**Benchtop vacuum drying oven**

**Who needs it and why**
- Teaching, quality and research laboratories that dry samples which spoil in a hot-air oven.
- They already own a vacuum pump (about 50 l/min, hose of 8 mm bore).

**What it must do**
- Chamber of at least 10 litres, with two removable trays. Each tray carries 2.5 kg and dishes 45 mm tall.
- Any setting from 50 to 180 °C, with 180 °C reached within an hour.
- No more than 10 °C difference along the trays.
- Pressure down to 20 mbar absolute, held and readable with the pump shut off.
- Air let back in over at least 10 seconds, so that powders stay put.
- Samples visible during drying, through a clear view at least 125 mm across.
- Door closed by hand, without tools. Users lean on open doors, so allow 100 N downward at the free edge.

**Where it lives**
- Indoor bench space 720 mm wide with the door open, 550 mm deep with it shut, and 670 mm high.
- At most 50 kg, as a lift for two people.
- Sees air and water vapour only; no acids or flammable solvents. Wiped with alcohol when cold.
- Users wear heat-resistant gloves to unload.

**Power and safety**
- 230 V, 50 Hz, from a detachable lead with an IEC 60320 C13 connector.
- If the temperature control fails with the heat on, something independent must cut the heat and stay off until reset by hand.

**Business**
- 200 a year, middle price range. Cost matters, but reliability sells it.
- Built by a small sheet-metal and machining firm.
- No budget for press tools or plastics moulds; simple casting tools and jigs are acceptable.
- One fitter assembles each oven with hand tools.

---

**What vacuum and heat ask for**

The walls carry a full bar, 0.1 N/mm². With almost no air inside, heat reaches the samples mainly by radiation and through the trays, so the wall temperature is what counts.

**Design decisions**

1. **A round chamber.** A square box suits trays better, but its flat walls bend. A 200 x 300 mm panel, 3 mm thick with fixed edges, sees 0.45 x 0.1 x 200²/3² = 200 MPa, about the yield of 304. A tube is only compressed. With 225 mm bore and 3 mm wall it buckles at 2E(t/D)³/(1-ν²), about 9 bar, even without help from its ends. That leaves margin for a shell that isn't quite round after welding. At 300 mm deep it holds 11.9 litres. The flat rear disc is 8 mm thick and sees about 25 MPa.

2. **Chamber left, controls right, pipework on top.** A valve and hose tail pointing out of the back would add 81 mm to about 483 mm and break the 550 mm depth limit. On top they are within reach, and height is available. A partition separates the controls from the chamber.

3. **Heat from outside, at the front.** Heated shelves would warm samples more evenly, but need power leads through the vacuum wall and tie down the trays. Two 375 W band heaters clamp round the shell instead. The heated mass stores about 10 kJ/K, so 160 K takes 1.6 MJ. At 750 W less some 80 W average loss, that is about 40 minutes; 500 W would take over an hour. The lagging, 50 mm of glass wool, passes only about 40 W. Most loss is through the flange and door, so both heaters sit towards the front, over a 3 mm aluminium jacket that spreads heat backwards.

4. **The atmosphere shuts the door.** Inside the 238 mm seal circle it presses with 44,500 mm² x 0.1 = 4.4 kN. The clamp only has to start the seal, so one swing bolt replaces a ring of clamps. The 5 mm silicone cord sits in a dovetail that keeps it in place when the door opens. Four 8 mm pads on the flange stop the door at 24% squeeze and are the only places where the two touch, which limits heat flow.

5. **A hinge that gives way.** A close-fitting hinge, set slightly wrong, would hold the door off its pads. The lug therefore has a slot, with 0.5 mm of play outward and 0.3 mm inward. The cord stands 1.2 mm proud, so the hinge side still presses on it. The slot's sides fit closely, so the open door sags only about 0.6 mm at its free edge. With 100 N there, the 9.95 mm pin carries 35.5 Nm, or 367 MPa. Mild steel would yield; the pin is hardened 42CrMo4.

6. **A cast aluminium door.** Lug, heel and rim come in one piece. The same casting in steel would weigh nearly three times as much. The heel stops it at 106°, far enough for the trays to come straight out.

7. **A floating glass pane.** Clear plastics such as polycarbonate soften below 180 °C. A toughened disc, 166 x 12 mm, lies between silicone gaskets, with 0.5 mm of air round its rim. Vacuum stresses it to about 1.2 x 0.1 x 79²/12² = 5 MPa. The clear opening is 145 mm.

8. **One manifold for pump, gauge and vent.** Gauge and vent lie on the chamber side of the valve, so they work with the pump shut off. The narrowest pump passage is 5 mm: 19.6 mm² x 0.2 l/s per mm² gives 3.9 l/s, against the pump's 0.83 l/s. The vent's 2 mm bleed hole passes at most 0.63 l/s, so refilling takes at least 19 seconds cold. At 180 °C the air swells by 453/293 as it enters, which leaves 12 seconds. The riser plugs in with an O-ring and slides as the chamber warms.

9. **Trays between rails.** Rails under the sides carry each tray; rails 1 mm above its edges stop it tipping as it slides out. There is 54 mm between the floor of the lower tray and the underside of the upper one.

10. **A hot chamber in a cool cabinet.** The flange is screwed to the front through a mica ring only 5 mm wide. At the rear, a cradle of 1.2 mm sheet bends as the chamber lengthens by about 0.8 mm. A 3 mm doubler behind the front sheet ties hinge to flange.

11. **Two separate temperature circuits.** The controller reads a Pt100 on the shell and drives a solid-state relay. A capillary cut-out with its own bulb under both heaters opens at 230 °C and is reset by hand at the rear.

**How it is made, at 200 a year**

- Cabinet, covers, plinth, trays: laser cut and, except for the flat side cover and the caps on the front feet, folded, so no press tools. Cabinet panels are 1.2 mm steel, welded before coating. Holes stay clear of bends.
- Shell and jacket: cut flat and rolled; the shell has one TIG seam.
- Flange: laser-cut ring, turned. Pads and seal groove are cut after welding, which would distort them.
- Door: sand cast from a simple pattern, with draft and machining stock.
- Valve body: investment cast, because its neck and arms would waste much bar.
- Hinge block and manifold: milled from bar.
- Hinge pin, clamp and fittings: turned.
- Bought: heaters, controller, relay, cut-out, gauge, glass, O-rings, knobs, glass wool, fasteners.

**Order of assembly**

1. Weld and coat the cabinet. Weld, passivate and leak-test the chamber.
2. Bolt on the hinge block and cradle. Fit jacket, heaters and Pt100 to the chamber.
3. Slide the chamber in from the front. Screw it down from behind, then screw in the riser from above.
4. Fit the controls and cut-out bulb, tighten the heaters, wrap the lagging and wire up through the side hatch and the open back.
5. Build the manifold on its plinth, plug it over the riser and screw the plinth down where it settles.
6. Fit seal and trays. Glaze and hang the door, drop in the pin and fit the clamp.
7. Close the covers. Test earth, insulation and vacuum, then run hot.

**Check against the brief**

- Volume: met, 11.9 litres.
- Trays: met. Bending at 2.5 kg is about 19 MPa in the upper tray, the wider one, where 304 at 180 °C yields at about 130 MPa, and 45 mm dishes fit both. Unloading them in gloves is to be tested.
- 50 to 180 °C: the controls allow 200 °C; to be tested.
- 180 °C in an hour: to be tested; estimate 40 minutes.
- 10 °C along the trays: **missed**. The wall is estimated to vary by 18 to 20 °C, coolest at the front. The front heater needs its own sensor and control behind the same cut-out, to be tested; that costs more but keeps the vacuum wall free of power leads. Room for its controller and relay, and the place of its probe, are still to be worked out.
- 20 mbar, and holding it: to be tested. Reading it: **missed**. The gauge works with the pump off, but it measures from the room's pressure in 20 mbar steps, so a change of weather can hide the last 20 mbar. A dearer gauge that shows absolute pressure in finer steps must replace it. Its make, and with it the size and the port, is still to be chosen.
- Refill: met through the vent, at least 12 seconds with the chamber hot. Nothing stops a user from taking the vent cap right off, so the bore under it narrows to 2 mm too: 11.9 / (3.1 x 0.2) = 19 seconds cold, and 12 hot, even then. At 3 mm throughout it would be 11.9 / (7.1 x 0.2) = 8 seconds cold, and 5 hot. The pump valve is still a faster way in: opened with the hose at the room's pressure, it fills the chamber in 11.9 / 3.9 = 3 seconds. A way to prevent that, such as a non-return valve at the hose tail, must be worked out before release.
- Pump hose: met, the tail's 9.8 mm barbs are made for its 8 mm bore.
- View: met, 145 mm.
- Closing by hand: two ball knobs, so no tools; the effort is to be tested.
- 100 N on the open door: to be tested. The pin holds, with 367 MPa against a yield of about 900, and the block's two M8 screws see about 19 MPa, but the sheet front is unproven. The front feet stand out 45 mm from the cabinet, under the door. If they ended 15 mm behind its front, the oven's weight would hold it with about 45 Nm against 35 Nm, and with little to spare if both loaded trays were drawn out as well. The 60 mm between the two makes it 45 + 24 = 69 Nm against 35 - 6 = 29 Nm.
- Size: met without the guard and the new gauge, to be checked with them. 640 mm wide with the door open, 601 mm high and 489 mm deep, which leaves 61 mm behind for the mains connector.
- Mass: met, about 41 kg (cabinet 17, chamber 14, the rest 10).
- Mains connection: met, C14 inlet with a 5 A fuse.
- Independent cut-out: fitted; its trip is to be tested, also with only the front heater stuck on, as the bulb averages over both.
- Water vapour: met; no mild steel lies in its way. Alcohol: to be tested on the paint and plastics; it can craze the gauge's acrylic glass, so the new one needs real glass.
- Middle price: not costed. No piece needs a plastics mould, or a press tool beyond cheap steel-rule dies.
- One fitter with hand tools: to be tested on the first ovens.

Weak spots: the flange and door get hot, by estimate about 110 and 85 °C at the top setting. Both need a guard that keeps bare hands off and the view clear, itself to be tested for heat and for room behind the knobs, which pass only 8 mm in front of the window's retainer. Its shape round hinge, clamp and window is still to be worked out. Nothing stops the trays from being pulled right out; each needs a catch that a gloved hand can release. How it lets go is still to be worked out, as the rails leave a tray only 1 mm to lift. Unclamped, the door rests slightly ajar on its seal. The handle needs three turns before the bolt swings clear.

The front heater's own control, the new gauge, the guard, the catches and the means to prevent a fast refill through the pump valve are still missing from the model that follows. All of them hold up its release: the guard and catches for safety, the rest because your brief asks for them.

design.py (build123d, millimetres) builds the pieces and their assembly, and ends with product, the parts list, where each made piece names the folder of its shop programs. Its other words: bodies: what moves as one, the first standing still; joins: how the copies of a body hold; joints: a tree, each at 0 in the pose drawn; after: joints that move first; holds_by: the pair that keeps a setting, or hand, or load; stops: copies that meet at the end of a range; cables: drawn only; order: each copy with the way it comes from, and how far; show: about six seconds of the product at work; comes_out: pulls right out; along: threaded on before the wire is fixed; in_place: wound, tied or threaded where it sits; carries: the load of its use; yearly: how many are made in a year; spec: the ratings, loads, sizes and flows of such a product; harnesses: wires and cables with their ends, holds and runs, cut to length. Part 1 of 3:

FILE: design.py
"""Benchtop vacuum drying oven: round 12 litre chamber, 750 W, 200 C."""
from math import cos, radians, sin, sqrt, tan

from build123d import *


# Threads, as (major diameter, pitch); R14 and R18 are ISO 7-1 tapers R1/4 and R1/8 in Rp ports, G18 is ISO 228 G1/8
# Tapers are made up with locking sealant, parallel threads seal on copper rings; the knobs and the wheel screw take thread lock
R14, R18, G18 = (13.157, 1.337), (9.728, 0.907), (9.728, 0.907)
HAND_TIGHT, MADE_UP = {R14: 6, R18: 4}, {R14: 8, R18: 5.5}  # how far a taper goes in by hand, and by spanner until it points the right way
M4, M5, M6, M8, M10, M14 = (4, 0.7), (5, 0.8), (6, 1), (8, 1.25), (10, 1.5), (14, 1.5)
STEM_THREAD, VENT_THREAD, GLAND_THREAD, BONNET_THREAD = (10, 1), (12, 1), (14, 1), (16, 1)
RELIEF, RUN_OUT = 2, 2.5  # groove behind a male thread; drilled depth beyond a tapped one
EDGE, DRAFT = 0.5, 1.5
COPPER_T, VENT_COPPER_T = 1.5, 1  # DIN 7603 sealing rings

# Cabinet
WIDTH, HEIGHT, SHEET = 600, 425, 1.2
DEPTH, LIP, INLET_RETURN = 400, 20, 50
FOOT_H, FOOT_SOLE, FOOT_SLANT, FOOT_INSET = 48, 42, 17, 15
FOOT_L, FOOT_REACH = 120, 60  # the front feet are set forward by this reach, against tipping when someone leans on the open door
TOE_W, TOE_L = 56, 44.5
PLINTH_X, PLINTH_W, PLINTH_H = -75, 152, 46
PLINTH_L, PLINTH_T, PLINTH_FOOT, PLINTH_HOLE = 90, 2, 30, 10
PLINTH_SCREWS = [(s * (PLINTH_W / 2 + 16), e * 28) for s in (-1, 1) for e in (-1, 1)]
TOP_Z = FOOT_H + HEIGHT
AXIS_X, AXIS_Z = -90, FOOT_H + HEIGHT / 2
COVER_X, COVER_W = (LIP - INLET_RETURN) / 2, WIDTH - LIP - INLET_RETURN - 1
COVER_SCREWS, COVER_SCREW_Z = [COVER_X + 165 * k for k in (-1.5, -0.5, 0.5, 1.5)], HEIGHT / 2 - 12
COVER_FOLD, HATCH_L, HATCH_H, HATCH_LAP = 12, 320, 340, 16  # the hatch opens the control bay from the right
HATCH_SCREWS = [(s * (HATCH_L + HATCH_LAP) / 2, e * (HATCH_H + HATCH_LAP) / 2) for s in (-1, 0, 1) for e in (-1, 0, 1) if s or e]
PILOT, CLINCH_HOLE = 3.2, 5.4  # for 4.2 tapping screws and M4 clinch nuts
DOUBLER_R, DOUBLER_T, BREAK_W, BREAK_T = 155, 3, 5, 3
MOUTH_R, CHANNEL_R, CHANNEL_W = 125, 137, 88  # heater clamps, leads and sensors lie in a channel along the chamber's top

# Chamber
BORE, CHAMBER_L, WALL, END_T = 225, 300, 3, 8
SHELL_D = BORE + 2 * WALL
FLANGE_D, FLANGE_T, SPIGOT_D, SPIGOT_L = 284, 18, SHELL_D + 0.4, 8
SEAL_D, SEAL_CORD, GROOVE_H = 238, 5, 3.8  # 24% squeeze when the door is on its stops
GROOVE_MOUTH, GROOVE_LAND, GROOVE_FLANK = 4.5, 0.3, 35  # a dovetail, narrower at its mouth than the cord
STOP_R, STOP_D, STOP_H = 137, 8, 0.4  # the door touches the hot flange on four pads only
DOOR_STOPS = [(STOP_R * cos(radians(a)), STOP_R * sin(radians(a))) for a in (-120, -4.4, 4.4, 120)]
FLANGE_BOLTS, FLANGE_TAP = PolarLocations(133, 4, 45), 10.5
FACE_Y = -BREAK_T - FLANGE_T
END_Y = FACE_Y + CHAMBER_L
BACK_Y = END_Y + END_T
SHELL_L = CHAMBER_L - FLANGE_T + SPIGOT_L
RISER_Y, RISER_D, RISER_BORE, RISER_STUD, RISER_AF, RISER_FLATS = 77, 18, 8, 12, 16, 22
NIPPLE_D, NIPPLE_L, NIPPLE_IN = 13.8, 18, 9.5  # the riser's top plugs into the manifold, and slides there as it warms
NIPPLE_GROOVE_D, NIPPLE_GROOVE_W, NIPPLE_GROOVE_AT = 11, 2.7, 3.5  # 25% squeeze on a 2 mm cord
SOCKET_D, BOSS_L, BOSS_TAP, NECK_D, NECK_HOLE = 26, 19, 14, 14, 14.2  # riser socket
BOND_AT, LAG_PINS, LAG_PIN_D, LAG_PIN_HOLE = (55, -40), [(-65, 35), (65, 35)], 3, 4  # on the rear end
CRADLE_W, CRADLE_FOOT, CRADLE_PITCH, CRADLE_Z = 70, 36, 40, -88
JACKET_T, JACKET_Y, JACKET_L, JACKET_GAP = 3, 8, 262, 20  # spreads the heat along the wall; its seam is open by this angle
HEATER_W, HEATER_T, HEATER_Y, HEATER_GAP, HEATER_LUGS = 50, 4, (33, 121), 30, 44  # at the front, where the heat is lost
SENSOR_D, PROBE_Y, PROBE_L, PROBE_TAIL, BULB_L = 3, 65, 250, 30, 150  # the probe reads between the heaters, the bulb under both
LAG_T, LAG_L, LAG_R, LAG_TIES = 25, 274, SHELL_D / 2 + JACKET_T + HEATER_T, (110, 240)
HEATER_SCREW = Location((LAG_R + 4, -HEATER_LUGS / 2, 0), (90, 0, 0))
LAG_GAPS, LAG_SLIT, LAG_SLIT_L = (44, 1), 8, 77  # open angles of the two layers, and the riser's slit
TRAY_LIP, UPPER_TRAY_Z, LOWER_TRAY_Z = 19, -18, -73
TRAY_L, TRAY_T, UPPER_TRAY_W, LOWER_TRAY_W, PERFORATION, PERFORATION_PITCH = 260, 1, 220, 170, 8, 24
RAIL_W, RAIL_L, RAIL_T, RAIL_Y, TRAY_PLAY = 20, 260, 2, 137, 1  # a rail under each side of a tray, and one over it against tipping

# Door and window
DOOR_D, DOOR_T, DOOR_EDGE, PAD_H = 290, 20, 4, 3
WINDOW_D, RETAINER_D, RETAINER_T = 145, 203, 11
RETAINER_SCREWS, RETAINER_TAP = PolarLocations(185 / 2, 5, 42), 11
GLASS_D, GLASS_T, GASKET_T, GASKET_SET, RECESS_D, DOOR_RECESS = 166, 12, 3, 2.3, 167, 12  # 23% squeeze
RETAINER_RECESS = GLASS_T + 2 * GASKET_SET - DOOR_RECESS
PAD_Y = FACE_Y - DOOR_T - PAD_H
GLASS_Y = PAD_Y + DOOR_RECESS - GASKET_SET

# Hinge
HINGE_R, LUG_W, LUG_H, LUG_T, LUG_SEAT, OIL_HOLE_D, OIL_HOLE_Z = 153, 20, 51, 22, 23, 4, -5
HINGE_X, HINGE_Y = AXIS_X - HINGE_R, FACE_Y - DOOR_T / 2
BLOCK_W, BLOCK_H, BLOCK_NOSE, THRUST_T = 54, 48, 8, 1
BLOCK_Z = AXIS_Z - LUG_SEAT - THRUST_T - BLOCK_H / 2
BLOCK_DOWEL, DOWEL_D = (-22, -9), 4
BLOCK_BOLTS, BLOCK_TAP = [(-35, 4), (-5, 4)], 18
PIN_HOLE, PIN_D, PIN_L, PIN_HEAD_D, PIN_HEAD_AF, PIN_HEAD_H = 10, 9.95, 98, 14, 12, 2
CLIP_GROOVE_D, CLIP_GROOVE_W, CLIP_AT = 9.6, 1.1, 2 * LUG_SEAT + THRUST_T + BLOCK_H + 0.3  # DIN 471
FLOAT_OUT, FLOAT_IN = 0.5, 0.3  # the lug's slot lets the door reach its stops, and holds the hinge side on the seal against the clamp
DOOR_OPEN, HEEL_FROM, HEEL_L = 106, 9.7, 17
WASHER_SEAT = [Pos(-0.5, 0), Rot(0, 0, 90 - DOOR_OPEN) * Pos(BLOCK_NOSE - LUG_W / 2, 0)]  # faced up to the heel, to clear the block when wide open

# Clamp
CLAMP_R, FORK_W, HANDLE_TILT = 133, 12, 14
FORK_PLAY = 0.7  # between the bolt and the fork's root
CLAMP_X, CLAMP_Y = AXIS_X + CLAMP_R, FACE_Y + FLANGE_T / 2
EARS_W, EARS_FROM, SLOT_W, SLOT_FROM, PIVOT_D = 30, 127, 11.5, 125.5, 6
EYE_D, EYE_W, EYE_HOLE, BOLT_L, BOLT_THREAD_L = 14, 11, 6.2, 67, 42
HUB_D, HUB_L, HUB_BORE, HUB_TAP, ARM_AT = 22, 38, 10.5, 20, 30
COLLAR_D, COLLAR_H, HUB_NECK_D, CUP_FLOOR, CUP_WALL, CUP_PLAY = 20, 2, 17, 2, 0.8, 0.3  # the washer turns on the hub's collar
HUB_Y = FACE_Y - DOOR_T - CUP_FLOOR
ARM_D, ARM_HOLE, ARM_FROM, ARM_L, ARM_THREAD_L, KNOB_D, KNOB_R = 6, 6.1, 6, 27, 14, 20, 35

# Manifold, gauge and vent
BAR, BAR_DROP, BAR_LEFT, BAR_RIGHT, BAR_BORE = 20, 15, -66, 56, 6
PIPE_Z = TOP_Z + PLINTH_H + BAR_DROP
BAR_TOP = PIPE_Z + BAR / 2
BAR_SCREWS, BAR_TAP, BAR_RUN_OUT = [(-35, 0), (35, 0)], 8.5, 1.5
PORT_TAP, VENT_STUD, NIPPLE_BORE, NIPPLE_DEPTH, LEAD_IN = 10.5, 8, 14, 13, 1.3
RISER_Z = AXIS_Z + SHELL_D / 2 + BOSS_L + COPPER_T - RISER_STUD
RISER_L = TOP_Z + PLINTH_H + NIPPLE_IN - RISER_Z
GAUGE_X, GAUGE_D, GAUGE_H, DIAL_SCREWS = -57, 53, 30, [(-4, -14), (4, -14)]
VENT_AF, VENT_HEX_H, VENT_SHOULDER, CAP_AF, CAP_Z, CAP_H = 16, 5, 7, 19, 9, 21
VENT_THREAD_TOP, VENT_STOP, VENT_H, VENT_NOSE, VENT_BORE, VENT_THROAT = 17, 20, 24, 6, 3, 2
CAP_TAP, PAD_BORE, PAD_GRIP, BLEED_D, BLEED_Z = 9.5, 8, 0.6, 2, 12.8
CAP_STEP, CAP_DEPTH = VENT_STOP - CAP_Z, VENT_H - CAP_Z + 0.8 * GASKET_T  # 20% squeeze at the metal stop

# Vacuum valve, with heights from the pipe's axis
VALVE_ARM, VALVE_ARM_D, VALVE_BALL, VALVE_NECK, VALVE_TOP, VALVE_FOOT = 13, 15, 24, 21, 15, -14
STUB_L, STUB_THREAD_L = 12, 9.7
VALVE_END = VALVE_ARM + STUB_L
VALVE_PORT = VALVE_END - MADE_UP[R14]
VALVE_X = AXIS_X + BAR_RIGHT + VALVE_PORT
SEAT_D, SEAT_Z, SEAT_FLOOR, VALVE_TAP, WAY_SLANT, INLET_WAY, OUTLET_WAY = 5, 1, -7.5, 8.5, 10, 25, 19.5
BONNET_AF, BONNET_SEAT, BONNET_HEX_TOP, GLAND_AF, GLAND_H = 24, VALVE_TOP + COPPER_T, 24, 17, 10.5
BONNET_FOOT, BONNET_TOP, BONNET_TAP, GUIDE_D, PACKING_D, PACKING_H = 8, 32, 15, 8, 10.3, 2
PACKING_MOUTH = PACKING_D + 2 * EDGE * tan(radians(30))  # lead-in for the stem's O-ring
GLAND_DEPTH, GLAND_RELIEF_D, GLAND_HOLE = 7.5, 14.2, 8.2
STEM_D, STEM_THREAD_TOP, PLUG_D, PLUG_TIP_D, PLUG_TOP = 7.9, 18, 11, 3, 4.5
SQUARE, SQUARE_L, STEM_TAP = 6, 9, 8
WHEEL_D, WHEEL_Z, WHEEL_H, WHEEL_HUB_D, WHEEL_HUB_H, WHEEL_EDGE = 45, 36, 18, 28, 3, 4
FLUTES, FLUTE_R, FLUTE_D, WELL_D, WELL_Z = 8, 26.5, 12, 14, 9.5
NOZZLE_D, NOZZLE_SLEEVE, NOZZLE_AF, NOZZLE_HEX, NOZZLE_L, NOZZLE_BORE = 18, 11, 19, 17, 47, 5.5
BARBS, BARB_PITCH, BARB_BACK, BARB_D, TAIL_D = 4, 6, 1, 9.8, 8.6  # for vacuum hose of 8 mm bore

# Controls, placed from the fascia's middle
FASCIA_X, FASCIA_W, FASCIA_H, FASCIA_T = 222, 125, 256, 0.5
CONTROLLER_Z, LAMP_X, LAMP_Z, SWITCH_Z = 61, 36, -15, -72
PANEL_T = SHEET + FASCIA_T

# Mains inlet and over-temperature limiter, on the rear return
INLET_X, INLET_Z, INLET_PITCH, LIMITER_Z, LIMITER_PITCH = 274, 110, 40, 355, 28

# Control bay, placed rearward and upward from the partition's middle
PARTITION_X = 120
STRIP_AT, STRIP_POLES, STRIP_PITCH, STRIP_SCREWS, STRIP_SEAT, STRIP_WIRES = (40, -50), 3, 10, (-5, 5), 7.4, 3.9
RELAY_AT, RELAY_PITCH = (70, 75), 47.6
SINK_W, SINK_L, SINK_H, SINK_TOP, SINK_FIN, SINK_PITCH = 50, 70, 25, 6, 3, 62
GROMMETS, EARTH_STUDS = [(170, -50), (170, 160), (170, LIMITER_Z - AXIS_Z)], [(5, -140), (120, -110), (145, -130), (55, -105)]
TIES = {"mains rear": (70, -165), "mains front": (-70, -165), "panel": (-25, -40), "heater": (120, -50),
        "sensor": (110, 160), "signal": (0, 160)}


def rod(d, z0, z1, mode=Mode.ADD):
    with Locations((0, 0, (z0 + z1) / 2)):
        Cylinder(d / 2, abs(z1 - z0), mode=mode)


def bore(d, z0, z1):
    rod(d, z0, z1, Mode.SUBTRACT)


def slab(w, h, z0, z1, mode=Mode.ADD):
    with Locations((0, 0, (z0 + z1) / 2)):
        Box(w, h, abs(z1 - z0), mode=mode)


def taper(d0, d1, z0, z1):
    with Locations(Location((0, 0, (z0 + z1) / 2), (180 * (z1 < z0), 0, 0))):
        Cone(d0 / 2, d1 / 2, abs(z1 - z0))


def tap_drill(thread):
    return round(thread[0] - thread[1], 1)


def root(thread):
    return round(thread[0] - 1.5 * thread[1], 1)


def corners(af):
    return af / cos(radians(30))


def tapped(thread, mouth, depth, run_out=RUN_OUT):
    """A blind tapped hole from z = mouth, downward if depth is negative."""
    bore(thread[0], mouth, mouth + depth)
    bore(tap_drill(thread), mouth, mouth + depth + (run_out if depth > 0 else -run_out))


def threaded(thread, shoulder, tip, relief=RELIEF):
    """A male thread with a relief at its shoulder and a chamfer at its tip."""
    way, lead = (1 if tip > shoulder else -1), (thread[0] - root(thread)) / 2
    rod(root(thread), shoulder, tip - way * lead)
    rod(thread[0], shoulder + way * relief, tip - way * lead)
    taper(thread[0], root(thread), tip - way * lead, tip)


def taper_d(thread, from_tip):
    return thread[0] + (from_tip - HAND_TIGHT[thread]) / 16


def pipe_stub(thread, shoulder, tip):
    """A male pipe thread, tapered 1:16, with a chamfer at its tip."""
    lead = 1 if tip > shoulder else -1
    taper(taper_d(thread, abs(tip - shoulder)), taper_d(thread, 1), shoulder, tip - lead)
    taper(taper_d(thread, 1), root(thread), tip - lead, tip)


def hexagon(af, z0, z1):
    """A length of hexagon bar with its corners turned off."""
    with BuildPart() as bar:
        rod(corners(af) + 0.2, z0, z1)
        chamfer(bar.edges().filter_by(GeomType.CIRCLE), (corners(af) - af) / 2 + 0.2)
        with BuildSketch(Plane.XY.offset(z0)):
            RegularPolygon(corners(af) / 2, 6)
        extrude(amount=z1 - z0, mode=Mode.INTERSECT)
    return bar.part


def lip(length, height, t, angle=90):
    """A flange bent up at a radius of t from a floor that ends at x = 0."""
    with BuildPart() as bent:
        with BuildSketch(Plane.YZ):
            Rectangle(length, t, align=(Align.CENTER, Align.MIN))
        revolve(axis=Axis((0, 0, 2 * t), (0, -1, 0)), revolution_arc=angle)
        leg = (height - 2 * t + t * cos(radians(angle))) / sin(radians(angle))
        with Locations(Pos(0, 0, 2 * t) * Rot(0, -angle, 0) * Pos(leg / 2, 0, -1.5 * t)):
            Box(leg, length, t)
    return bent.part


def pan(w, l, height, t=SHEET):
    """A floor with four flanges and relieved corners, by its outside sizes."""
    with BuildPart() as folded:
        slab(w - 4 * t, l - 4 * t, 0, t)
        for across, along, turn in ((w, l, 0), (l, w, 90)):
            side = lip(along - 4 * t, height, t)
            with PolarLocations(across / 2 - 2 * t, 2, turn):
                add(side)
    return folded.part


def sleeve(radius, t, length, start, arc):
    """A rolled sheet, anticlockwise from the angle start."""
    with BuildPart() as rolled:
        with BuildSketch(Plane.XZ.rotated((0, 0, start))):
            with Locations((radius, 0)):
                Rectangle(t, length, align=Align.MIN)
        revolve(axis=Axis.Z, revolution_arc=arc)
    return rolled.part


def mouth_outline(grow=0):  # lets the chamber pass with its heaters on
    with BuildSketch() as outline:
        Rectangle(CHANNEL_W + 2 * grow, FLANGE_D, align=(Align.CENTER, Align.MIN))
        Circle(CHANNEL_R + grow, mode=Mode.INTERSECT)
        Circle(MOUTH_R + grow)
    return outline.sketch


def chamber_opening():
    with BuildSketch() as opening:
        add(mouth_outline())
        with FLANGE_BOLTS:
            Circle(6.6 / 2)
    return opening.sketch


def hinge_holes():
    with BuildSketch() as holes:
        with Locations((-HINGE_R, BLOCK_Z - AXIS_Z)):
            with Locations(BLOCK_BOLTS):
                Circle(9 / 2)
            with Locations(BLOCK_DOWEL):
                Circle(4.3 / 2)
    return holes.sketch


def instrument_holes():
    with BuildSketch() as holes:
        with Locations((0, CONTROLLER_Z)):
            Rectangle(92.3, 92.3)  # IEC 61554: 92 +0.8
        with Locations((-LAMP_X, LAMP_Z), (LAMP_X, LAMP_Z)):
            Circle(16.3 / 2)
        with Locations((0, SWITCH_Z)):
            Rectangle(22.2, 30.4)
    return holes.sketch


# ---- Cabinet

def make_cabinet_body():
    opening, hinge, instruments = chamber_opening(), hinge_holes(), instrument_holes()
    with BuildPart() as body:
        with BuildSketch():
            with Locations((0, DEPTH / 2)):
                RectangleRounded(WIDTH, DEPTH, 2 * SHEET)
                RectangleRounded(WIDTH - 2 * SHEET, DEPTH - 2 * SHEET, SHEET, mode=Mode.SUBTRACT)
            with Locations((COVER_X, DEPTH)):
                Rectangle(COVER_W + 1, 4 * SHEET, mode=Mode.SUBTRACT)
        extrude(amount=HEIGHT / 2, both=True)
        with BuildSketch(Plane.XZ):
            with Locations((AXIS_X, 0)):
                add([opening, hinge])
            with Locations((FASCIA_X, 0)):
                add(instruments)
        extrude(amount=-SHEET, mode=Mode.SUBTRACT)
        with BuildSketch(Plane.XZ.offset(-DEPTH)):
            with Locations((INLET_X, INLET_Z - AXIS_Z)):  # for the IEC 60320 C14 inlet
                Rectangle(32, 27.5)
                with GridLocations(0, INLET_PITCH, 1, 2):
                    Circle(3.4 / 2)
            with Locations((INLET_X, LIMITER_Z - AXIS_Z)):  # for the limiter's reset button and screws
                Circle(10 / 2)
                with GridLocations(0, LIMITER_PITCH, 1, 2):
                    Circle(4.5 / 2)
        extrude(amount=SHEET, mode=Mode.SUBTRACT)
        with BuildSketch(Plane.YZ.offset(WIDTH / 2)):
            with Locations((DEPTH / 2, 0)):  # hatch
                RectangleRounded(HATCH_L, HATCH_H, 10)
                with Locations(HATCH_SCREWS):
                    Circle(CLINCH_HOLE / 2)
        extrude(amount=-SHEET, mode=Mode.SUBTRACT)
    return body.part


def cabinet_pan(rear, holes):
    """Top or base, with holes as (x, y, d); rear is the side of y whose flange takes the cover's screws."""
    with BuildPart() as folded:
        add(pan(WIDTH - 2 * SHEET, DEPTH - 2 * SHEET, LIP))
        with Locations([Location((x, rear * DEPTH / 2, HEIGHT / 2 - COVER_SCREW_Z), (90, 0, 0)) for x in COVER_SCREWS]):
            bore(CLINCH_HOLE, -4, 4)
        for x, y, d in holes:
            with Locations((x, y)):
                bore(d, 0, SHEET)
    return folded.part


def make_cabinet_top():
    y = DEPTH / 2 - RISER_Y
    return cabinet_pan(-1, [(AXIS_X, y, RISER_D + 8), *[(PLINTH_X + u, y + v, CLINCH_HOLE) for u, v in PLINTH_SCREWS]])


def make_cabinet_base():
    return cabinet_pan(1, [(AXIS_X + s * CRADLE_PITCH / 2, BACK_Y + BREAK_T + CRADLE_FOOT / 2 - DEPTH / 2, 5.5) for s in (-1, 1)])


def make_partition():
    with BuildPart() as partition:
        add(pan(DEPTH - 4 * SHEET, HEIGHT - 2 * SHEET, LIP), rotation=(0, 180, 0))
        with BuildSketch():
            with Locations(GROMMETS):
                Circle(16 / 2)
            with Locations(RELAY_AT), GridLocations(SINK_PITCH, 0, 2, 1):
                Circle(PILOT / 2)
            with Locations(STRIP_AT), Locations([(0, v) for v in STRIP_SCREWS]):
                Circle(2.3 / 2)
            with Locations(list(TIES.values())), GridLocations(0, 8, 1, 2):
                SlotOverall(8, 3)  # bridges for cable ties
        extrude(amount=-SHEET, mode=Mode.SUBTRACT)
    return partition.part


def make_rear_cover():  # its folded edges stand on the base's flange while the screws are started
    fold = lip(HEIGHT - 2 * LIP - 1, COVER_FOLD, SHEET)
    with BuildPart() as cover:
        with BuildSketch():
            RectangleRounded(COVER_W - 4 * SHEET, HEIGHT - 4 * SHEET, 3)
            with Locations([(x - COVER_X, s * COVER_SCREW_Z) for x in COVER_SCREWS for s in (-1, 1)]):
                Circle(5 / 2, mode=Mode.SUBTRACT)
            with Locations((PARTITION_X + 65 - COVER_X, 0)), GridLocations(0, 280, 1, 2), GridLocations(0, 10, 1, 6):
                SlotOverall(80, 4, mode=Mode.SUBTRACT)  # air for the control bay
        extrude(amount=SHEET)
        with PolarLocations(COVER_W / 2 - 2 * SHEET, 2):
            add(fold)
    return cover.part


def make_side_cover():
    with BuildPart() as cover:
        with BuildSketch():
            RectangleRounded(HATCH_L + 2 * HATCH_LAP, HATCH_H + 2 * HATCH_LAP, 6)
            with Locations(HATCH_SCREWS):
                Circle(5 / 2, mode=Mode.SUBTRACT)
        extrude(amount=SHEET)
    return cover.part


def make_plinth():
    t, w, l = PLINTH_T, PLINTH_W - 4 * PLINTH_T, PLINTH_L - 4 * PLINTH_T
    side, end = lip(w, PLINTH_H, t), lip(l, PLINTH_H - 2 * t, t)
    foot = Plane((t, 0, PLINTH_H - 2 * t), (0, 0, 1), (1, 0, 0)) * lip(l, PLINTH_FOOT + t, t)
    with BuildPart() as plinth:
        slab(w, l, 0, t)
        with PolarLocations(l / 2, 2, 90):
            add(side)
        with PolarLocations(w / 2, 2):
            add([end, foot])
        with Locations(PLINTH_SCREWS):
            bore(PLINTH_HOLE, 0, PLINTH_H)
        with Locations((AXIS_X - PLINTH_X, 0)):
            bore(RISER_D, 0, t)
            with Locations(BAR_SCREWS):
                bore(5.5, 0, t)
    return plinth.part


def make_foot():
    sole, length, rise = FOOT_SOLE - 4 * SHEET, FOOT_L - 4 * SHEET, FOOT_H - 2 * SHEET
    cheek, outer, inner = lip(sole, FOOT_H, SHEET), lip(length, FOOT_H, SHEET), lip(length, FOOT_H, SHEET, 90 - FOOT_SLANT)
    with BuildPart() as foot:
        slab(sole, length, 0, SHEET)
        with PolarLocations(length / 2, 2, 90):
            add(cheek)
        add(Pos(sole / 2, 0) * outer)
        add(Rot(0, 0, 180) * Pos(sole / 2, 0) * inner)
        with BuildSketch(*[Plane.XZ.offset(s * (FOOT_L - SHEET) / 2) for s in (-1, 1)]):  # the cheeks follow the slanted wall
            Polygon((-sole / 2, 2 * SHEET), (-sole / 2, FOOT_H), (-sole / 2 - SHEET - rise * tan(radians(FOOT_SLANT)), FOOT_H), align=None)
        extrude(amount=SHEET / 2, both=True)
    return foot.part


def make_toe_cap():  # closes a front foot where it stands out from under the cabinet
    with BuildPart() as cap:
        with BuildSketch():
            RectangleRounded(TOE_W, TOE_L, 2)
        extrude(amount=SHEET)
    return cap.part


def make_doubler():  # ties the hinge to the chamber's flange
    opening, hinge = chamber_opening(), hinge_holes()
    with BuildPart() as doubler:
        with BuildSketch():
            Circle(DOUBLER_R)
            with Locations((-HINGE_R + 10, BLOCK_Z - AXIS_Z + 20)):
                RectangleRounded(120, 160, 6)
            add([opening, hinge], mode=Mode.SUBTRACT)
        extrude(amount=DOUBLER_T)
    return doubler.part


def make_fascia():
    instruments = Sketch([offset(hole, 0.75).face() for hole in instrument_holes().faces()])
    with BuildPart() as fascia:
        with BuildSketch():
            RectangleRounded(FASCIA_W, FASCIA_H, 1)
            add(instruments, mode=Mode.SUBTRACT)
        extrude(amount=FASCIA_T)
    return fascia.part


def make_cradle():
    stud_z = HEIGHT / 2 - SHEET + CRADLE_Z
    with BuildPart() as cradle:
        add(Pos(-2 * SHEET, 0) * lip(CRADLE_W, stud_z + 12, SHEET))
        with Locations((-CRADLE_FOOT / 2 - SHEET, 0)):
            slab(CRADLE_FOOT - 2 * SHEET, CRADLE_W, 0, SHEET)
        with Locations(Pos(-CRADLE_FOOT / 2, 0), Location((0, 0, stud_z), (0, -90, 0))), GridLocations(0, CRADLE_PITCH, 1, 2):
            bore(7, 0, SHEET)
    return cradle.part


def make_cradle_pad():
    with BuildPart() as pad:
        with BuildSketch():
            RectangleRounded(CRADLE_W, 24, 2)
            with GridLocations(CRADLE_PITCH, 0, 2, 1):
                Circle(7 / 2, mode=Mode.SUBTRACT)
        extrude(amount=BREAK_T)
    return pad.part


# ---- Chamber

def make_shell():
    with BuildPart() as shell:
        rod(SHELL_D, 0, SHELL_L)
        bore(BORE, 0, SHELL_L)
        with Locations(Location((0, 0, END_Y - RISER_Y), (-90, 0, 0))):
            bore(NECK_HOLE, 0, SHELL_D)
    return shell.part


def flange_outline():
    with BuildSketch() as outline:
        Circle(FLANGE_D / 2)
        with Locations([(EARS_FROM + 10, s * (EARS_W / 2 + 40)) for s in (-1, 1)]):
            RectangleRounded(20, 80, 2, mode=Mode.SUBTRACT)  # leaves the ears for the swing bolt
    return outline.sketch


def dovetail():
    """The seal groove's section, as (radius, z)."""
    floor, neck = FLANGE_T - GROOVE_H, FLANGE_T - STOP_H - GROOVE_LAND
    flank = [(GROOVE_MOUTH / 2 + (neck - floor) * tan(radians(GROOVE_FLANK)), floor), (GROOVE_MOUTH / 2, neck), (GROOVE_MOUTH / 2, FLANGE_T)]
    return [(SEAL_D / 2 + s * u, z) for s in (1, -1) for u, z in flank[::s]]


def make_flange():
    with BuildPart() as flange:
        extrude(flange_outline(), FLANGE_T - STOP_H)
        with Locations(DOOR_STOPS):
            rod(STOP_D, FLANGE_T - STOP_H, FLANGE_T)
        bore(BORE, 0, FLANGE_T)
        bore(SPIGOT_D, 0, SPIGOT_L)
        with BuildSketch(Plane.XZ):
            Polygon(*dovetail(), align=None)
        revolve(axis=Axis.Z, mode=Mode.SUBTRACT)
        with BuildSketch():
            with Locations((SLOT_FROM, 0)):
                Rectangle(EARS_W, SLOT_W, align=(Align.MIN, Align.CENTER))
        extrude(amount=FLANGE_T, mode=Mode.SUBTRACT)
        with Locations(Location((CLAMP_R, 0, FLANGE_T / 2), (90, 0, 0))):
            bore(PIVOT_D, -EARS_W / 2, EARS_W / 2)
        with FLANGE_BOLTS:
            tapped(M6, 0, FLANGE_TAP)
    return flange.part


def make_rear_end():
    with BuildPart() as end:
        rod(SHELL_D, 0, END_T)
    return end.part


def make_riser_socket():
    with BuildPart() as socket:
        rod(SOCKET_D, 0, BOSS_L)
        chamfer(socket.edges().sort_by(Axis.Z)[-1], EDGE)
        rod(NECK_D, -WALL, 0)
        tapped(M14, BOSS_L, -BOSS_TAP)
        bore(RISER_BORE, -WALL, BOSS_L)
    return socket.part


def make_heat_jacket():
    return sleeve(SHELL_D / 2, JACKET_T, JACKET_L, 90 + JACKET_GAP / 2, 360 - JACKET_GAP)


def make_riser():
    shoulder, groove = RISER_L - NIPPLE_L, RISER_L - NIPPLE_GROOVE_AT
    with BuildPart() as riser:
        rod(RISER_D, shoulder - RISER_FLATS, shoulder)
        slab(2 * RISER_D, RISER_AF, 0, shoulder, Mode.INTERSECT)  # spanner flats, clear above the cabinet's top
        rod(RISER_D, RISER_STUD, shoulder - RISER_FLATS)
        threaded(M14, RISER_STUD, 0)
        rod(NIPPLE_D, shoulder, groove - NIPPLE_GROOVE_W / 2)
        rod(NIPPLE_GROOVE_D, shoulder, RISER_L)
        rod(NIPPLE_D, groove + NIPPLE_GROOVE_W / 2, RISER_L)
        chamfer(riser.edges().sort_by(Axis.Z)[-1], EDGE)
        bore(RISER_BORE, 0, RISER_L)
    return riser.part


def make_rail():
    with BuildPart() as rail:
        with BuildSketch():
            RectangleRounded(RAIL_W, RAIL_L, 2)
        extrude(amount=RAIL_T)
    return rail.part


def tray(width):
    with BuildPart() as folded:
        add(pan(width, TRAY_L, TRAY_LIP, TRAY_T))
        with GridLocations(PERFORATION_PITCH, PERFORATION_PITCH, width // PERFORATION_PITCH - 1, TRAY_L // PERFORATION_PITCH):
            bore(PERFORATION, 0, TRAY_T)
    return folded.part


def make_upper_tray():
    return tray(UPPER_TRAY_W)


def make_lower_tray():
    return tray(LOWER_TRAY_W)


def make_heat_break():  # narrow, so that little of the flange's heat reaches the cabinet
    outline, opening = mouth_outline(BREAK_W), chamber_opening()
    with BuildPart() as ring:
        with BuildSketch():
            add(outline)
            with FLANGE_BOLTS:
                Circle(7.5)
            add(opening, mode=Mode.SUBTRACT)
        extrude(amount=BREAK_T)
    return ring.part


def make_inner_lagging():  # its gap is the channel
    return sleeve(LAG_R, LAG_T, LAG_L, 90 + LAG_GAPS[0] / 2, 360 - LAG_GAPS[0])


def make_outer_lagging():
    with BuildPart() as wrap:
        add(sleeve(LAG_R + LAG_T, LAG_T, LAG_L, LAG_GAPS[1] / 2, 360 - LAG_GAPS[1]))
        add(Pos(0, 0, LAG_L - LAG_SLIT_L) * sleeve(LAG_R, 3 * LAG_T, LAG_SLIT_L, 90 - LAG_SLIT / 2, LAG_SLIT), mode=Mode.SUBTRACT)
    return wrap.part


def make_end_lagging():  # a flat board that hangs on two pins
    with BuildPart() as pad:
        with BuildSketch():
            Circle(LAG_R + 2 * LAG_T)
            with Locations(LAG_PINS):
                Circle(LAG_PIN_HOLE / 2, mode=Mode.SUBTRACT)
            with Locations(BOND_AT):
                RectangleRounded(64, 30, 8, mode=Mode.SUBTRACT)  # earth bond
            with Locations((0, BORE / 2 - 4)):
                RectangleRounded(CHANNEL_W, LAG_R, 8, align=(Align.CENTER, Align.MIN), mode=Mode.SUBTRACT)  # leads and capillary
            with Locations((0, CRADLE_Z + 15)):
                RectangleRounded(CRADLE_W + 4, LAG_R, 3, align=(Align.CENTER, Align.MAX), mode=Mode.SUBTRACT)
        extrude(amount=LAG_T)
    return pad.part


# ---- Door, hinge and clamp

def door_casting(stock=0):
    """The door as cast, with stock on its back and on the retainer's pad."""
    grow = 2 * stock * tan(radians(DRAFT))
    with BuildPart() as lug:
        with BuildSketch(Plane.XY.offset(-stock)):
            with Locations((1 - HINGE_R, 0)):
                RectangleRounded(LUG_W + grow, LUG_H + grow, DOOR_EDGE + 1)
        extrude(amount=LUG_T + stock, taper=DRAFT)
        fillet(lug.edges().group_by(Axis.Z)[-1], DOOR_EDGE)
    with BuildPart() as heel:  # lies flat on the hinge block when the door is wide open
        with BuildSketch(Plane.XY.offset(-stock)):
            with Locations((HEEL_FROM - HINGE_R - grow / 2, -LUG_SEAT)):
                Rectangle(LUG_W / 2, 2 * HEEL_L + grow, align=(Align.MIN, Align.CENTER))
        extrude(amount=DOOR_T - EDGE + stock, taper=DRAFT)
        split(bisect_by=Plane(Pos(-HINGE_R, 0, DOOR_T / 2) * Rot(0, DOOR_OPEN, 0)).offset(BLOCK_NOSE))
    with BuildPart() as door:
        taper(DOOR_D + grow, DOOR_D - 2 * DOOR_T * tan(radians(DRAFT)), -stock, DOOR_T)
        fillet(door.edges().sort_by(Axis.Z)[-1], DOOR_EDGE)
        taper(RETAINER_D + 0.4, RETAINER_D - grow, DOOR_T, DOOR_T + PAD_H + stock)
        fillet(door.edges().filter_by(GeomType.CIRCLE).filter_by_position(Axis.Z, DOOR_T - 0.1, DOOR_T + 0.1).sort_by(SortBy.LENGTH)[0], 2)
        with BuildSketch(Plane.XY.offset(-stock)):
            with Locations((-DOOR_D / 2, 0)):
                Rectangle(LUG_W, LUG_H - 2)  # the lug's neck
        extrude(amount=DOOR_T - 1 + stock, taper=DRAFT)
        add([lug.part, heel.part])
    return door.part


def door_fork():  # takes the swing bolt
    with BuildSketch() as fork:
        with Locations((CLAMP_R - M10[0] / 2 - FORK_PLAY, 0)):
            SlotOverall(30, FORK_W, align=(Align.MIN, Align.CENTER))
    return fork.sketch


def lug_slot():  # about the hinge pin, with y toward the user
    with BuildSketch() as slot:
        with Locations((0, (FLOAT_IN - FLOAT_OUT) / 2)):
            SlotCenterToCenter(FLOAT_IN + FLOAT_OUT, PIN_HOLE, 90)
    return slot.sketch


def head_seat():
    with BuildSketch() as seat:
        with Locations((0, PIN_HEAD_D / 2 + 1)):
            RectangleRounded(PIN_HEAD_AF + 0.2, LUG_T + 2, 4.5, align=(Align.CENTER, Align.MAX))
    return seat.sketch


def make_door():
    hinge = Plane.XZ.shift_origin((-HINGE_R, 0, DOOR_T / 2))
    with BuildPart() as door:
        add(door_casting())
        bore(WINDOW_D, 0, DOOR_T)
        bore(RECESS_D, DOOR_T + PAD_H - DOOR_RECESS, DOOR_T + PAD_H)
        with RETAINER_SCREWS:
            tapped(M5, DOOR_T + PAD_H, -RETAINER_TAP)
        extrude(door_fork(), DOOR_T, mode=Mode.SUBTRACT)
        extrude(hinge * lug_slot(), LUG_H, both=True, mode=Mode.SUBTRACT)
        extrude(hinge.offset(-LUG_SEAT) * head_seat(), -LUG_H, mode=Mode.SUBTRACT)
        with Locations(hinge), Locations(WASHER_SEAT):
            slab(LUG_W, 2 * LUG_T, LUG_SEAT, LUG_H, Mode.SUBTRACT)  # seat for the thrust washer
        with Locations((-HINGE_R, OIL_HOLE_Z)):
            bore(OIL_HOLE_D, DOOR_T / 2, LUG_T)
    return door.part


def make_retainer():
    with BuildPart() as retainer:
        rod(RETAINER_D, 0, RETAINER_T)
        fillet(retainer.edges().sort_by(Axis.Z)[-1], DOOR_EDGE / 2)
        bore(WINDOW_D, 0, RETAINER_T)
        chamfer(retainer.edges().group_by(Axis.Z)[-1].sort_by(SortBy.RADIUS)[0], EDGE)
        bore(RECESS_D, 0, RETAINER_RECESS)
        with RETAINER_SCREWS:
            bore(5.5, 0, RETAINER_T)
    return retainer.part


def make_ring(outer, inner, t):
    with BuildPart() as ring:
        rod(outer, 0, t)
        if inner:
            bore(inner, 0, t)
    return ring.part


def make_window_gasket():  # 40 Shore A
    return make_ring(RECESS_D - 0.6, WINDOW_D + 6, GASKET_T)


def make_hinge_block():
    with BuildPart() as block:
        with BuildSketch() as plan:
            with Locations((BLOCK_NOSE, 0)):
                Rectangle(BLOCK_W, BLOCK_NOSE - HINGE_Y, align=Align.MAX)
            outer, nose = plan.vertices().group_by(Axis.Y)[0].sort_by(Axis.X)
            fillet(nose, BLOCK_NOSE)
            fillet(plan.vertices().sort_by_distance(outer)[0], 2)
            with Locations((0, HINGE_Y)):
                Circle(PIN_HOLE / 2, mode=Mode.SUBTRACT)
        extrude(amount=BLOCK_H / 2, both=True)
        with Locations(Plane.XZ):
            with Locations(BLOCK_BOLTS):
                tapped(M8, 0, BLOCK_TAP)
            with Locations(BLOCK_DOWEL):
                bore(DOWEL_D, 0, BLOCK_W)
    return block.part


def make_hinge_pin():
    with BuildPart() as pin:
        rod(PIN_HEAD_D, -PIN_HEAD_H, 0)
        slab(PIN_HEAD_AF, 2 * PIN_HEAD_D, -PIN_HEAD_H, 0, Mode.INTERSECT)
        rod(PIN_D, 0, CLIP_AT)
        rod(CLIP_GROOVE_D, 0, PIN_L)
        rod(PIN_D, CLIP_AT + CLIP_GROOVE_W, PIN_L)
        chamfer(pin.edges().sort_by(Axis.Z)[-1], EDGE)
    return pin.part


def make_swing_bolt():
    with BuildPart() as bolt:
        Sphere(EYE_D / 2)
        Box(EYE_D + 1, EYE_W, EYE_D + 1, mode=Mode.INTERSECT)
        threaded(M10, 0, BOLT_L, relief=0)
        with Locations(Plane.XZ):
            bore(EYE_HOLE, -EYE_W, EYE_W)
    return bolt.part


def make_clamp_hub():
    with BuildPart() as hub:
        rod(COLLAR_D, 0, COLLAR_H)
        rod(HUB_NECK_D, 0, HUB_L)
        rod(HUB_D, COLLAR_H + RELIEF, HUB_L)
        chamfer(hub.edges().sort_by(Axis.Z)[-1], 2 * EDGE)
        bore(M10[0], 0, HUB_TAP)
        bore(HUB_BORE, HUB_TAP, HUB_L)
        with Locations(Location((0, 0, ARM_AT), (90, 0, 0))):
            bore(ARM_HOLE, -HUB_D, HUB_D)
    return hub.part


def make_clamp_washer(rolled=True):
    """A cup whose rim is rolled in behind the hub's collar, so that it follows the hub; or its blank."""
    rim, inside = CUP_FLOOR + COLLAR_H + CUP_PLAY, HUB_D - 2 * CUP_WALL
    top = rim + CUP_WALL * (1 if rolled else 2 * inside / (HUB_D - CUP_WALL))
    with BuildPart() as cup:
        rod(HUB_D, 0, top)
        bore(HUB_BORE, 0, top)
        bore(inside, CUP_FLOOR, rim)
        bore(inside - 2 * CUP_WALL * rolled, rim, top)
    return cup.part


def make_clamp_arm():
    with BuildPart() as arm:
        threaded(M6, 0, ARM_L, relief=0)
    return arm.part


# ---- Manifold, vent and vacuum valve

def make_manifold():
    with BuildPart() as bar:
        with Locations(Plane.YZ), Locations((0, (BAR / 2 - BAR_DROP) / 2)):
            slab(BAR, BAR / 2 + BAR_DROP, BAR_LEFT, BAR_RIGHT)
        fillet(bar.edges().filter_by(Axis.X), 2 * EDGE)
        bore(NIPPLE_BORE, -BAR_DROP, NIPPLE_DEPTH - BAR_DROP)  # for the riser
        bore(NIPPLE_BORE - 0.2, -BAR_DROP, NIPPLE_DEPTH + 1 - BAR_DROP)
        with Locations((0, 0, LEAD_IN / 2 - BAR_DROP)):
            Cone(NIPPLE_BORE / 2 + LEAD_IN * tan(radians(30)), NIPPLE_BORE / 2, LEAD_IN, mode=Mode.SUBTRACT)
        with Locations(Plane.YZ):
            bore(BAR_BORE, GAUGE_X, BAR_RIGHT)
            tapped(R14, BAR_RIGHT, -PORT_TAP)  # Rp1/4 for the valve
        bore(G18[0], -BAR, BAR)  # G1/8 for the vent
        with Locations((GAUGE_X, 0)):
            tapped(R18, BAR / 2, -PORT_TAP)  # Rp1/8 for the gauge
        with Locations(BAR_SCREWS):
            tapped(M5, -BAR_DROP, BAR_TAP, BAR_RUN_OUT)
    return bar.part


def make_vent_body():
    with BuildPart() as body:
        add(hexagon(VENT_AF, VENT_COPPER_T, VENT_HEX_H))
        taper(VENT_AF - 0.2, VENT_THREAD[0], VENT_HEX_H, VENT_SHOULDER)
        threaded(G18, VENT_COPPER_T, -VENT_STUD)
        threaded(VENT_THREAD, VENT_SHOULDER, VENT_THREAD_TOP)
        rod(root(VENT_THREAD), VENT_THREAD_TOP, VENT_STOP)
        rod(VENT_NOSE, VENT_STOP, VENT_H)
        chamfer(body.edges().sort_by(Axis.Z)[-1], EDGE)
        bore(VENT_BORE, -VENT_STUD, VENT_STOP)
        bore(VENT_THROAT, 0, VENT_H)  # slows the air even with the cap off
    return body.part


def make_vent_cap():
    with BuildPart() as cap:
        add(hexagon(CAP_AF, 0, CAP_H))
        tapped(VENT_THREAD, 0, CAP_TAP, run_out=CAP_STEP - CAP_TAP)
        bore(PAD_BORE, 0, CAP_DEPTH)
        with Locations(Location((0, 0, BLEED_Z), (-90, 0, 0))):
            bore(BLEED_D, 0, CAP_AF)
    return cap.part


def make_vent_pad():
    return make_ring(PAD_BORE + PAD_GRIP, 0, GASKET_T)


def valve_casting(stock=0):
    """The solid valve body as cast, with stock on its three ends."""
    with BuildPart() as body:
        with BuildSketch(Plane.YZ) as section:
            Circle(VALVE_BALL / 2)
            Rectangle(VALVE_NECK, VALVE_TOP + stock, align=(Align.CENTER, Align.MIN))
            Rectangle(VALVE_ARM_D, -VALVE_FOOT, align=(Align.CENTER, Align.MAX))
            fillet(section.vertices().sort_by(Axis.Y)[:-2], 2)
            split(bisect_by=Plane.YZ)
        revolve()
        with Locations(Plane.YZ):
            reach = VALVE_END + stock if stock else VALVE_ARM
            rod(VALVE_ARM_D, -reach, reach)
        fillet(body.edges(Select.NEW), 1)
    return body.part


def make_valve_body():
    with BuildPart() as body:
        add(valve_casting())
        with Locations(Plane.YZ):
            for s in (-1, 1):
                pipe_stub(R14, s * VALVE_ARM, s * VALVE_END)
        tapped(BONNET_THREAD, VALVE_TOP, -VALVE_TAP, run_out=VALVE_TOP - VALVE_TAP - SEAT_Z)
        bore(SEAT_D, SEAT_FLOOR, SEAT_Z)
        for s, length in ((-1, INLET_WAY), (1, OUTLET_WAY)):  # the inlet ends under the seat and the outlet over it
            with Locations(Location((s * VALVE_END, 0, 0), (0, WAY_SLANT - s * 90, 0))):
                bore(SEAT_D, -1, length)
    return body.part


def make_bonnet():
    with BuildPart() as bonnet:
        add(hexagon(BONNET_AF, BONNET_SEAT, BONNET_HEX_TOP))
        threaded(BONNET_THREAD, BONNET_SEAT, BONNET_FOOT)
        threaded(GLAND_THREAD, BONNET_HEX_TOP, BONNET_TOP)
        tapped(STEM_THREAD, BONNET_FOOT, BONNET_TAP)
        bore(GUIDE_D, BONNET_FOOT, BONNET_TOP)
        bore(PACKING_D, BONNET_TOP - PACKING_H, BONNET_TOP)
        with Locations((0, 0, BONNET_TOP - EDGE / 2)):
            Cone(PACKING_D / 2, PACKING_MOUTH / 2, EDGE, mode=Mode.SUBTRACT)
    return bonnet.part


def make_gland_nut():
    with BuildPart() as nut:
        add(hexagon(GLAND_AF, 0, GLAND_H))
        bore(GLAND_THREAD[0], 0, GLAND_DEPTH)
        bore(GLAND_RELIEF_D, GLAND_DEPTH - RELIEF, GLAND_DEPTH)
        bore(GLAND_HOLE, 0, GLAND_H)
    return nut.part


def make_valve_stem():
    cone_top = (PLUG_D - PLUG_TIP_D) / 2
    with BuildPart() as stem:
        rod(STEM_D, WHEEL_Z, WHEEL_Z + SQUARE_L)
        slab(SQUARE - 0.1, SQUARE - 0.1, WHEEL_Z, WHEEL_Z + SQUARE_L, Mode.INTERSECT)
        rod(STEM_D, STEM_THREAD_TOP, WHEEL_Z)
        threaded(STEM_THREAD, PLUG_TOP, STEM_THREAD_TOP)
        rod(PLUG_D, cone_top, PLUG_TOP)  # stops on the bonnet when fully open
        taper(PLUG_TIP_D, PLUG_D, 0, cone_top)
        tapped(M4, WHEEL_Z + SQUARE_L, -STEM_TAP)
    return stem.part


def make_handwheel():
    with BuildPart() as wheel:
        rod(WHEEL_D, WHEEL_HUB_H, WHEEL_H)
        fillet(wheel.edges().sort_by(Axis.Z)[-1], WHEEL_EDGE)
        taper(WHEEL_HUB_D, WHEEL_D, 0, WHEEL_HUB_H)
        with PolarLocations(FLUTE_R, FLUTES, 180 / FLUTES):
            bore(FLUTE_D, 0, WHEEL_H)
        bore(WELL_D, WELL_Z, WHEEL_H)
        slab(SQUARE, SQUARE, 0, WELL_Z, Mode.SUBTRACT)
    return wheel.part


def make_nozzle():
    with BuildPart() as nozzle:
        rod(NOZZLE_D, 0, NOZZLE_SLEEVE)
        chamfer(nozzle.edges().sort_by(Axis.Z)[0], EDGE)
        add(hexagon(NOZZLE_AF, NOZZLE_SLEEVE, NOZZLE_HEX))
        rod(TAIL_D, NOZZLE_HEX, NOZZLE_L - BARBS * BARB_PITCH)
        for k in range(BARBS, 0, -1):
            z = NOZZLE_L - k * BARB_PITCH
            taper(TAIL_D, BARB_D, z, z + BARB_BACK)
            taper(BARB_D, TAIL_D, z + BARB_BACK, z + BARB_PITCH)
        tapped(R14, 0, PORT_TAP)  # Rp1/4
        bore(NOZZLE_BORE, 0, NOZZLE_L)
    return nozzle.part


def sink_section():
    with BuildSketch() as section:
        with Locations((0, SINK_H - SINK_TOP / 2)):
            Rectangle(SINK_W, SINK_TOP)
        with Locations((0, SINK_H / 2)), GridLocations((SINK_W - SINK_FIN) / 3, 0, 4, 1):
            Rectangle(SINK_FIN, SINK_H)
        with Locations((0, SINK_FIN / 2)), GridLocations(SINK_PITCH, 0, 2, 1):
            Rectangle(SINK_PITCH - SINK_W, SINK_FIN)
    return section.sketch


def make_heat_sink():
    with BuildPart() as sink:
        extrude(Plane.XZ * sink_section(), SINK_L / 2, both=True)
        with GridLocations(SINK_PITCH, 0, 2, 1):
            bore(4.5, 0, SINK_FIN)
        with GridLocations(0, RELAY_PITCH, 1, 2):
            bore(M4[0], 0, SINK_H)
    return sink.part


# ---- Bought parts

def make_screw(d, length, head_d, head_h, crown, key=0):
    """A screw with a rounded head, and a hexagon socket of size key or a cross recess."""
    with BuildPart() as screw:
        rod(head_d, 0, head_h)
        fillet(screw.edges().sort_by(Axis.Z)[-1], crown)
        rod(d, -length, 0)
        chamfer(screw.edges().sort_by(Axis.Z)[0], 0.12 * d)
        with BuildSketch(Plane.XY.offset(head_h)):
            if key:
                RegularPolygon(corners(key) / 2, 6)
            else:
                Rectangle(d, d / 4)
                Rectangle(d / 4, d)
        extrude(amount=-head_h / 2, mode=Mode.SUBTRACT)
    return screw.part


def make_nut(d, af, h):
    with BuildPart() as nut:
        add(hexagon(af, 0, h))
        bore(d, 0, h)
    return nut.part


def make_countersunk_screw(d, length):
    with BuildPart() as screw:
        taper(2.24 * d, d, 0, -0.62 * d)
        rod(d, -length, 0)
        with BuildSketch():
            RegularPolygon(corners(2 * d / 3) / 2, 6)
        extrude(amount=-0.4 * d, mode=Mode.SUBTRACT)
    return screw.part


def make_clinch_nut():
    with BuildPart() as nut:
        rod(7.9, 0, 2)
        rod(CLINCH_HOLE, -0.9, 0)
        bore(M4[0], -0.9, 2)
    return nut.part


def make_circlip():
    with BuildPart() as clip:
        with BuildSketch():
            with Locations((0, 0.3)):
                Circle(CLIP_GROOVE_D / 2 + 1.5)
            with Locations((-2.1, -6.1), (2.1, -6.1)):
                Circle(1.65)
                Circle(0.75, mode=Mode.SUBTRACT)
            Circle(CLIP_GROOVE_D / 2, mode=Mode.SUBTRACT)
            Rectangle(1, 10, align=(Align.CENTER, Align.MAX), mode=Mode.SUBTRACT)
        extrude(amount=1)
    return clip.part


def make_lagging_tie():
    radius = LAG_R + 2 * LAG_T
    with BuildPart() as strap:
        rod(2 * radius + 0.6, -2.3, 2.3)
        with Locations((0, radius + 2)):
            Box(9, 4, 7)  # ball lock
        bore(2 * radius, -4, 4)
    return strap.part


def make_spring_pin(d, length):
    with BuildPart() as pin:
        rod(d, -length, 0)
        chamfer(pin.edges().filter_by(GeomType.CIRCLE), 0.22 * d, d / 10)
        bore(0.6 * d, -length, 0)
        with Locations((0, -d / 2)):
            slab(0.12 * d, d, -length, 0, Mode.SUBTRACT)
    return pin.part


def make_weld_stud():
    with BuildPart() as stud:
        rod(6.5, 0, 1)
        rod(5, 1, 12)
    return stud.part


def make_o_ring(inner, cord):
    with BuildPart() as ring:
        Torus((inner + cord) / 2, cord / 2)
    return ring.part


def make_knob():
    with BuildPart() as knob:
        Sphere(KNOB_D / 2)
        taper(9, 18, -15, -4)
        bore(M6[0], -15, 0)
    return knob.part


def make_gauge_stem():
    with BuildPart() as stem:
        slab(14, 14, 1, 8)
        with Locations(Location((0, 0, GAUGE_H), (90, 0, 0))):
            bore(GAUGE_D - 2, -10, 10)
        pipe_stub(R18, 1, -MADE_UP[R18])
        bore(2, -9, 0)
    return stem.part


def make_gauge_case():
    with BuildPart() as case:
        rod(GAUGE_D - 2, -10, 12)
        rod(GAUGE_D, 12, 18)
        ends = case.edges().sort_by(Axis.Z)
        fillet([ends[0], ends[-1]], 1.5)
        bore(GAUGE_D - 8, 13, 18)
        with Locations(DIAL_SCREWS):
            rod(3, 13, 14.2)
            slab(3, 0.5, 13.8, 14.2, Mode.SUBTRACT)
    return case.part


def make_gauge_dial():
    with BuildPart() as dial:
        rod(GAUGE_D - 8.2, 0, 0.5)
        with PolarLocations(19.5, 51, -45, 270, endpoint=True):
            slab(2, 0.3, 0, 0.5, Mode.SUBTRACT)
        with PolarLocations(18.5, 11, -45, 270, endpoint=True):
            slab(4, 0.7, 0, 0.5, Mode.SUBTRACT)
        with Locations(DIAL_SCREWS):
            bore(3, 0, 0.5)
    return dial.part


def make_gauge_pointer():
    with BuildPart() as pointer:
        with BuildSketch():
            Circle(2.6)
            Polygon((-10, -1.3), (19, -0.2), (19, 0.2), (-10, 1.3), align=None)
        extrude(amount=0.5)
    return pointer.part


def make_controller():
    with BuildPart() as case:
        slab(96, 96, 0, 8)
        chamfer(case.edges().group_by(Axis.Z)[-1], 1.5)
        with Locations((0, 14)):
            slab(56, 44, 7.4, 8, Mode.SUBTRACT)  # display window
        with Locations((0, -26)), GridLocations(18, 0, 4, 1):
            rod(10, 8, 8.6)  # keys
        slab(91.4, 91.4, -80, 0)
        with GridLocations(82.4, 7.6, 2, 10):
            slab(9, 6.7, -80, -75, Mode.SUBTRACT)  # terminal bays
    return case.part


def make_controller_clamp():
    with BuildPart() as clamp:
        slab(98, 98, -PANEL_T - 10, -PANEL_T)
        slab(91.4, 91.4, -PANEL_T - 10, -PANEL_T, Mode.SUBTRACT)
    return clamp.part

def make_digits():
    with BuildPart() as digits:
        with GridLocations(12.5, 6.2, 4, 3):
            slab(5.4, 1.6, 0, 0.2)
        with GridLocations(12.5, 0, 4, 1), GridLocations(7.4, 7, 2, 2):
            slab(1.6, 6.6, 0, 0.2)
    return digits.part


def make_lamp_body():
    with BuildPart() as body:
        rod(20, 0, 2)
        rod(16, -36, 0)
        with GridLocations(10, 0, 2, 1):
            slab(8, 10, -36, -31, Mode.SUBTRACT)  # terminal bays
    return body.part


def make_lamp_lens():
    with BuildPart() as lens:
        rod(18, 2, 9)
        fillet(lens.edges().sort_by(Axis.Z)[-1], 3)
    return lens.part


def make_switch_housing():
    with BuildPart() as housing:
        slab(25, 33, 0, 2.2)
        chamfer(housing.edges().group_by(Axis.Z)[-1], EDGE)
        slab(21.9, 30.1, -17, 0)
        with BuildSketch(Plane.YZ):  # snap wedges
            Polygon((15, -11), (15.8, -PANEL_T), (15, -PANEL_T), align=None)
            mirror(about=Plane.YZ)
        extrude(amount=5, both=True)
        slab(17.4, 22, -6, 2.2, Mode.SUBTRACT)
        with Locations(Plane.YZ):
            bore(2.1, -10, 10)
        with GridLocations(11, 14, 2, 2):
            slab(6.3, 0.8, -26, -17)
    return housing.part


def make_switch_rocker():
    with BuildPart() as rocker:
        with BuildSketch(Plane.YZ):
            Polygon((-10, -2), (10, -2), (10, 4.6), (0, 3.2), (-10, 4.6), align=None)
        extrude(amount=8.5, both=True)
        with Locations(Plane.YZ):
            rod(2, -9.9, 9.9)
    return rocker.part
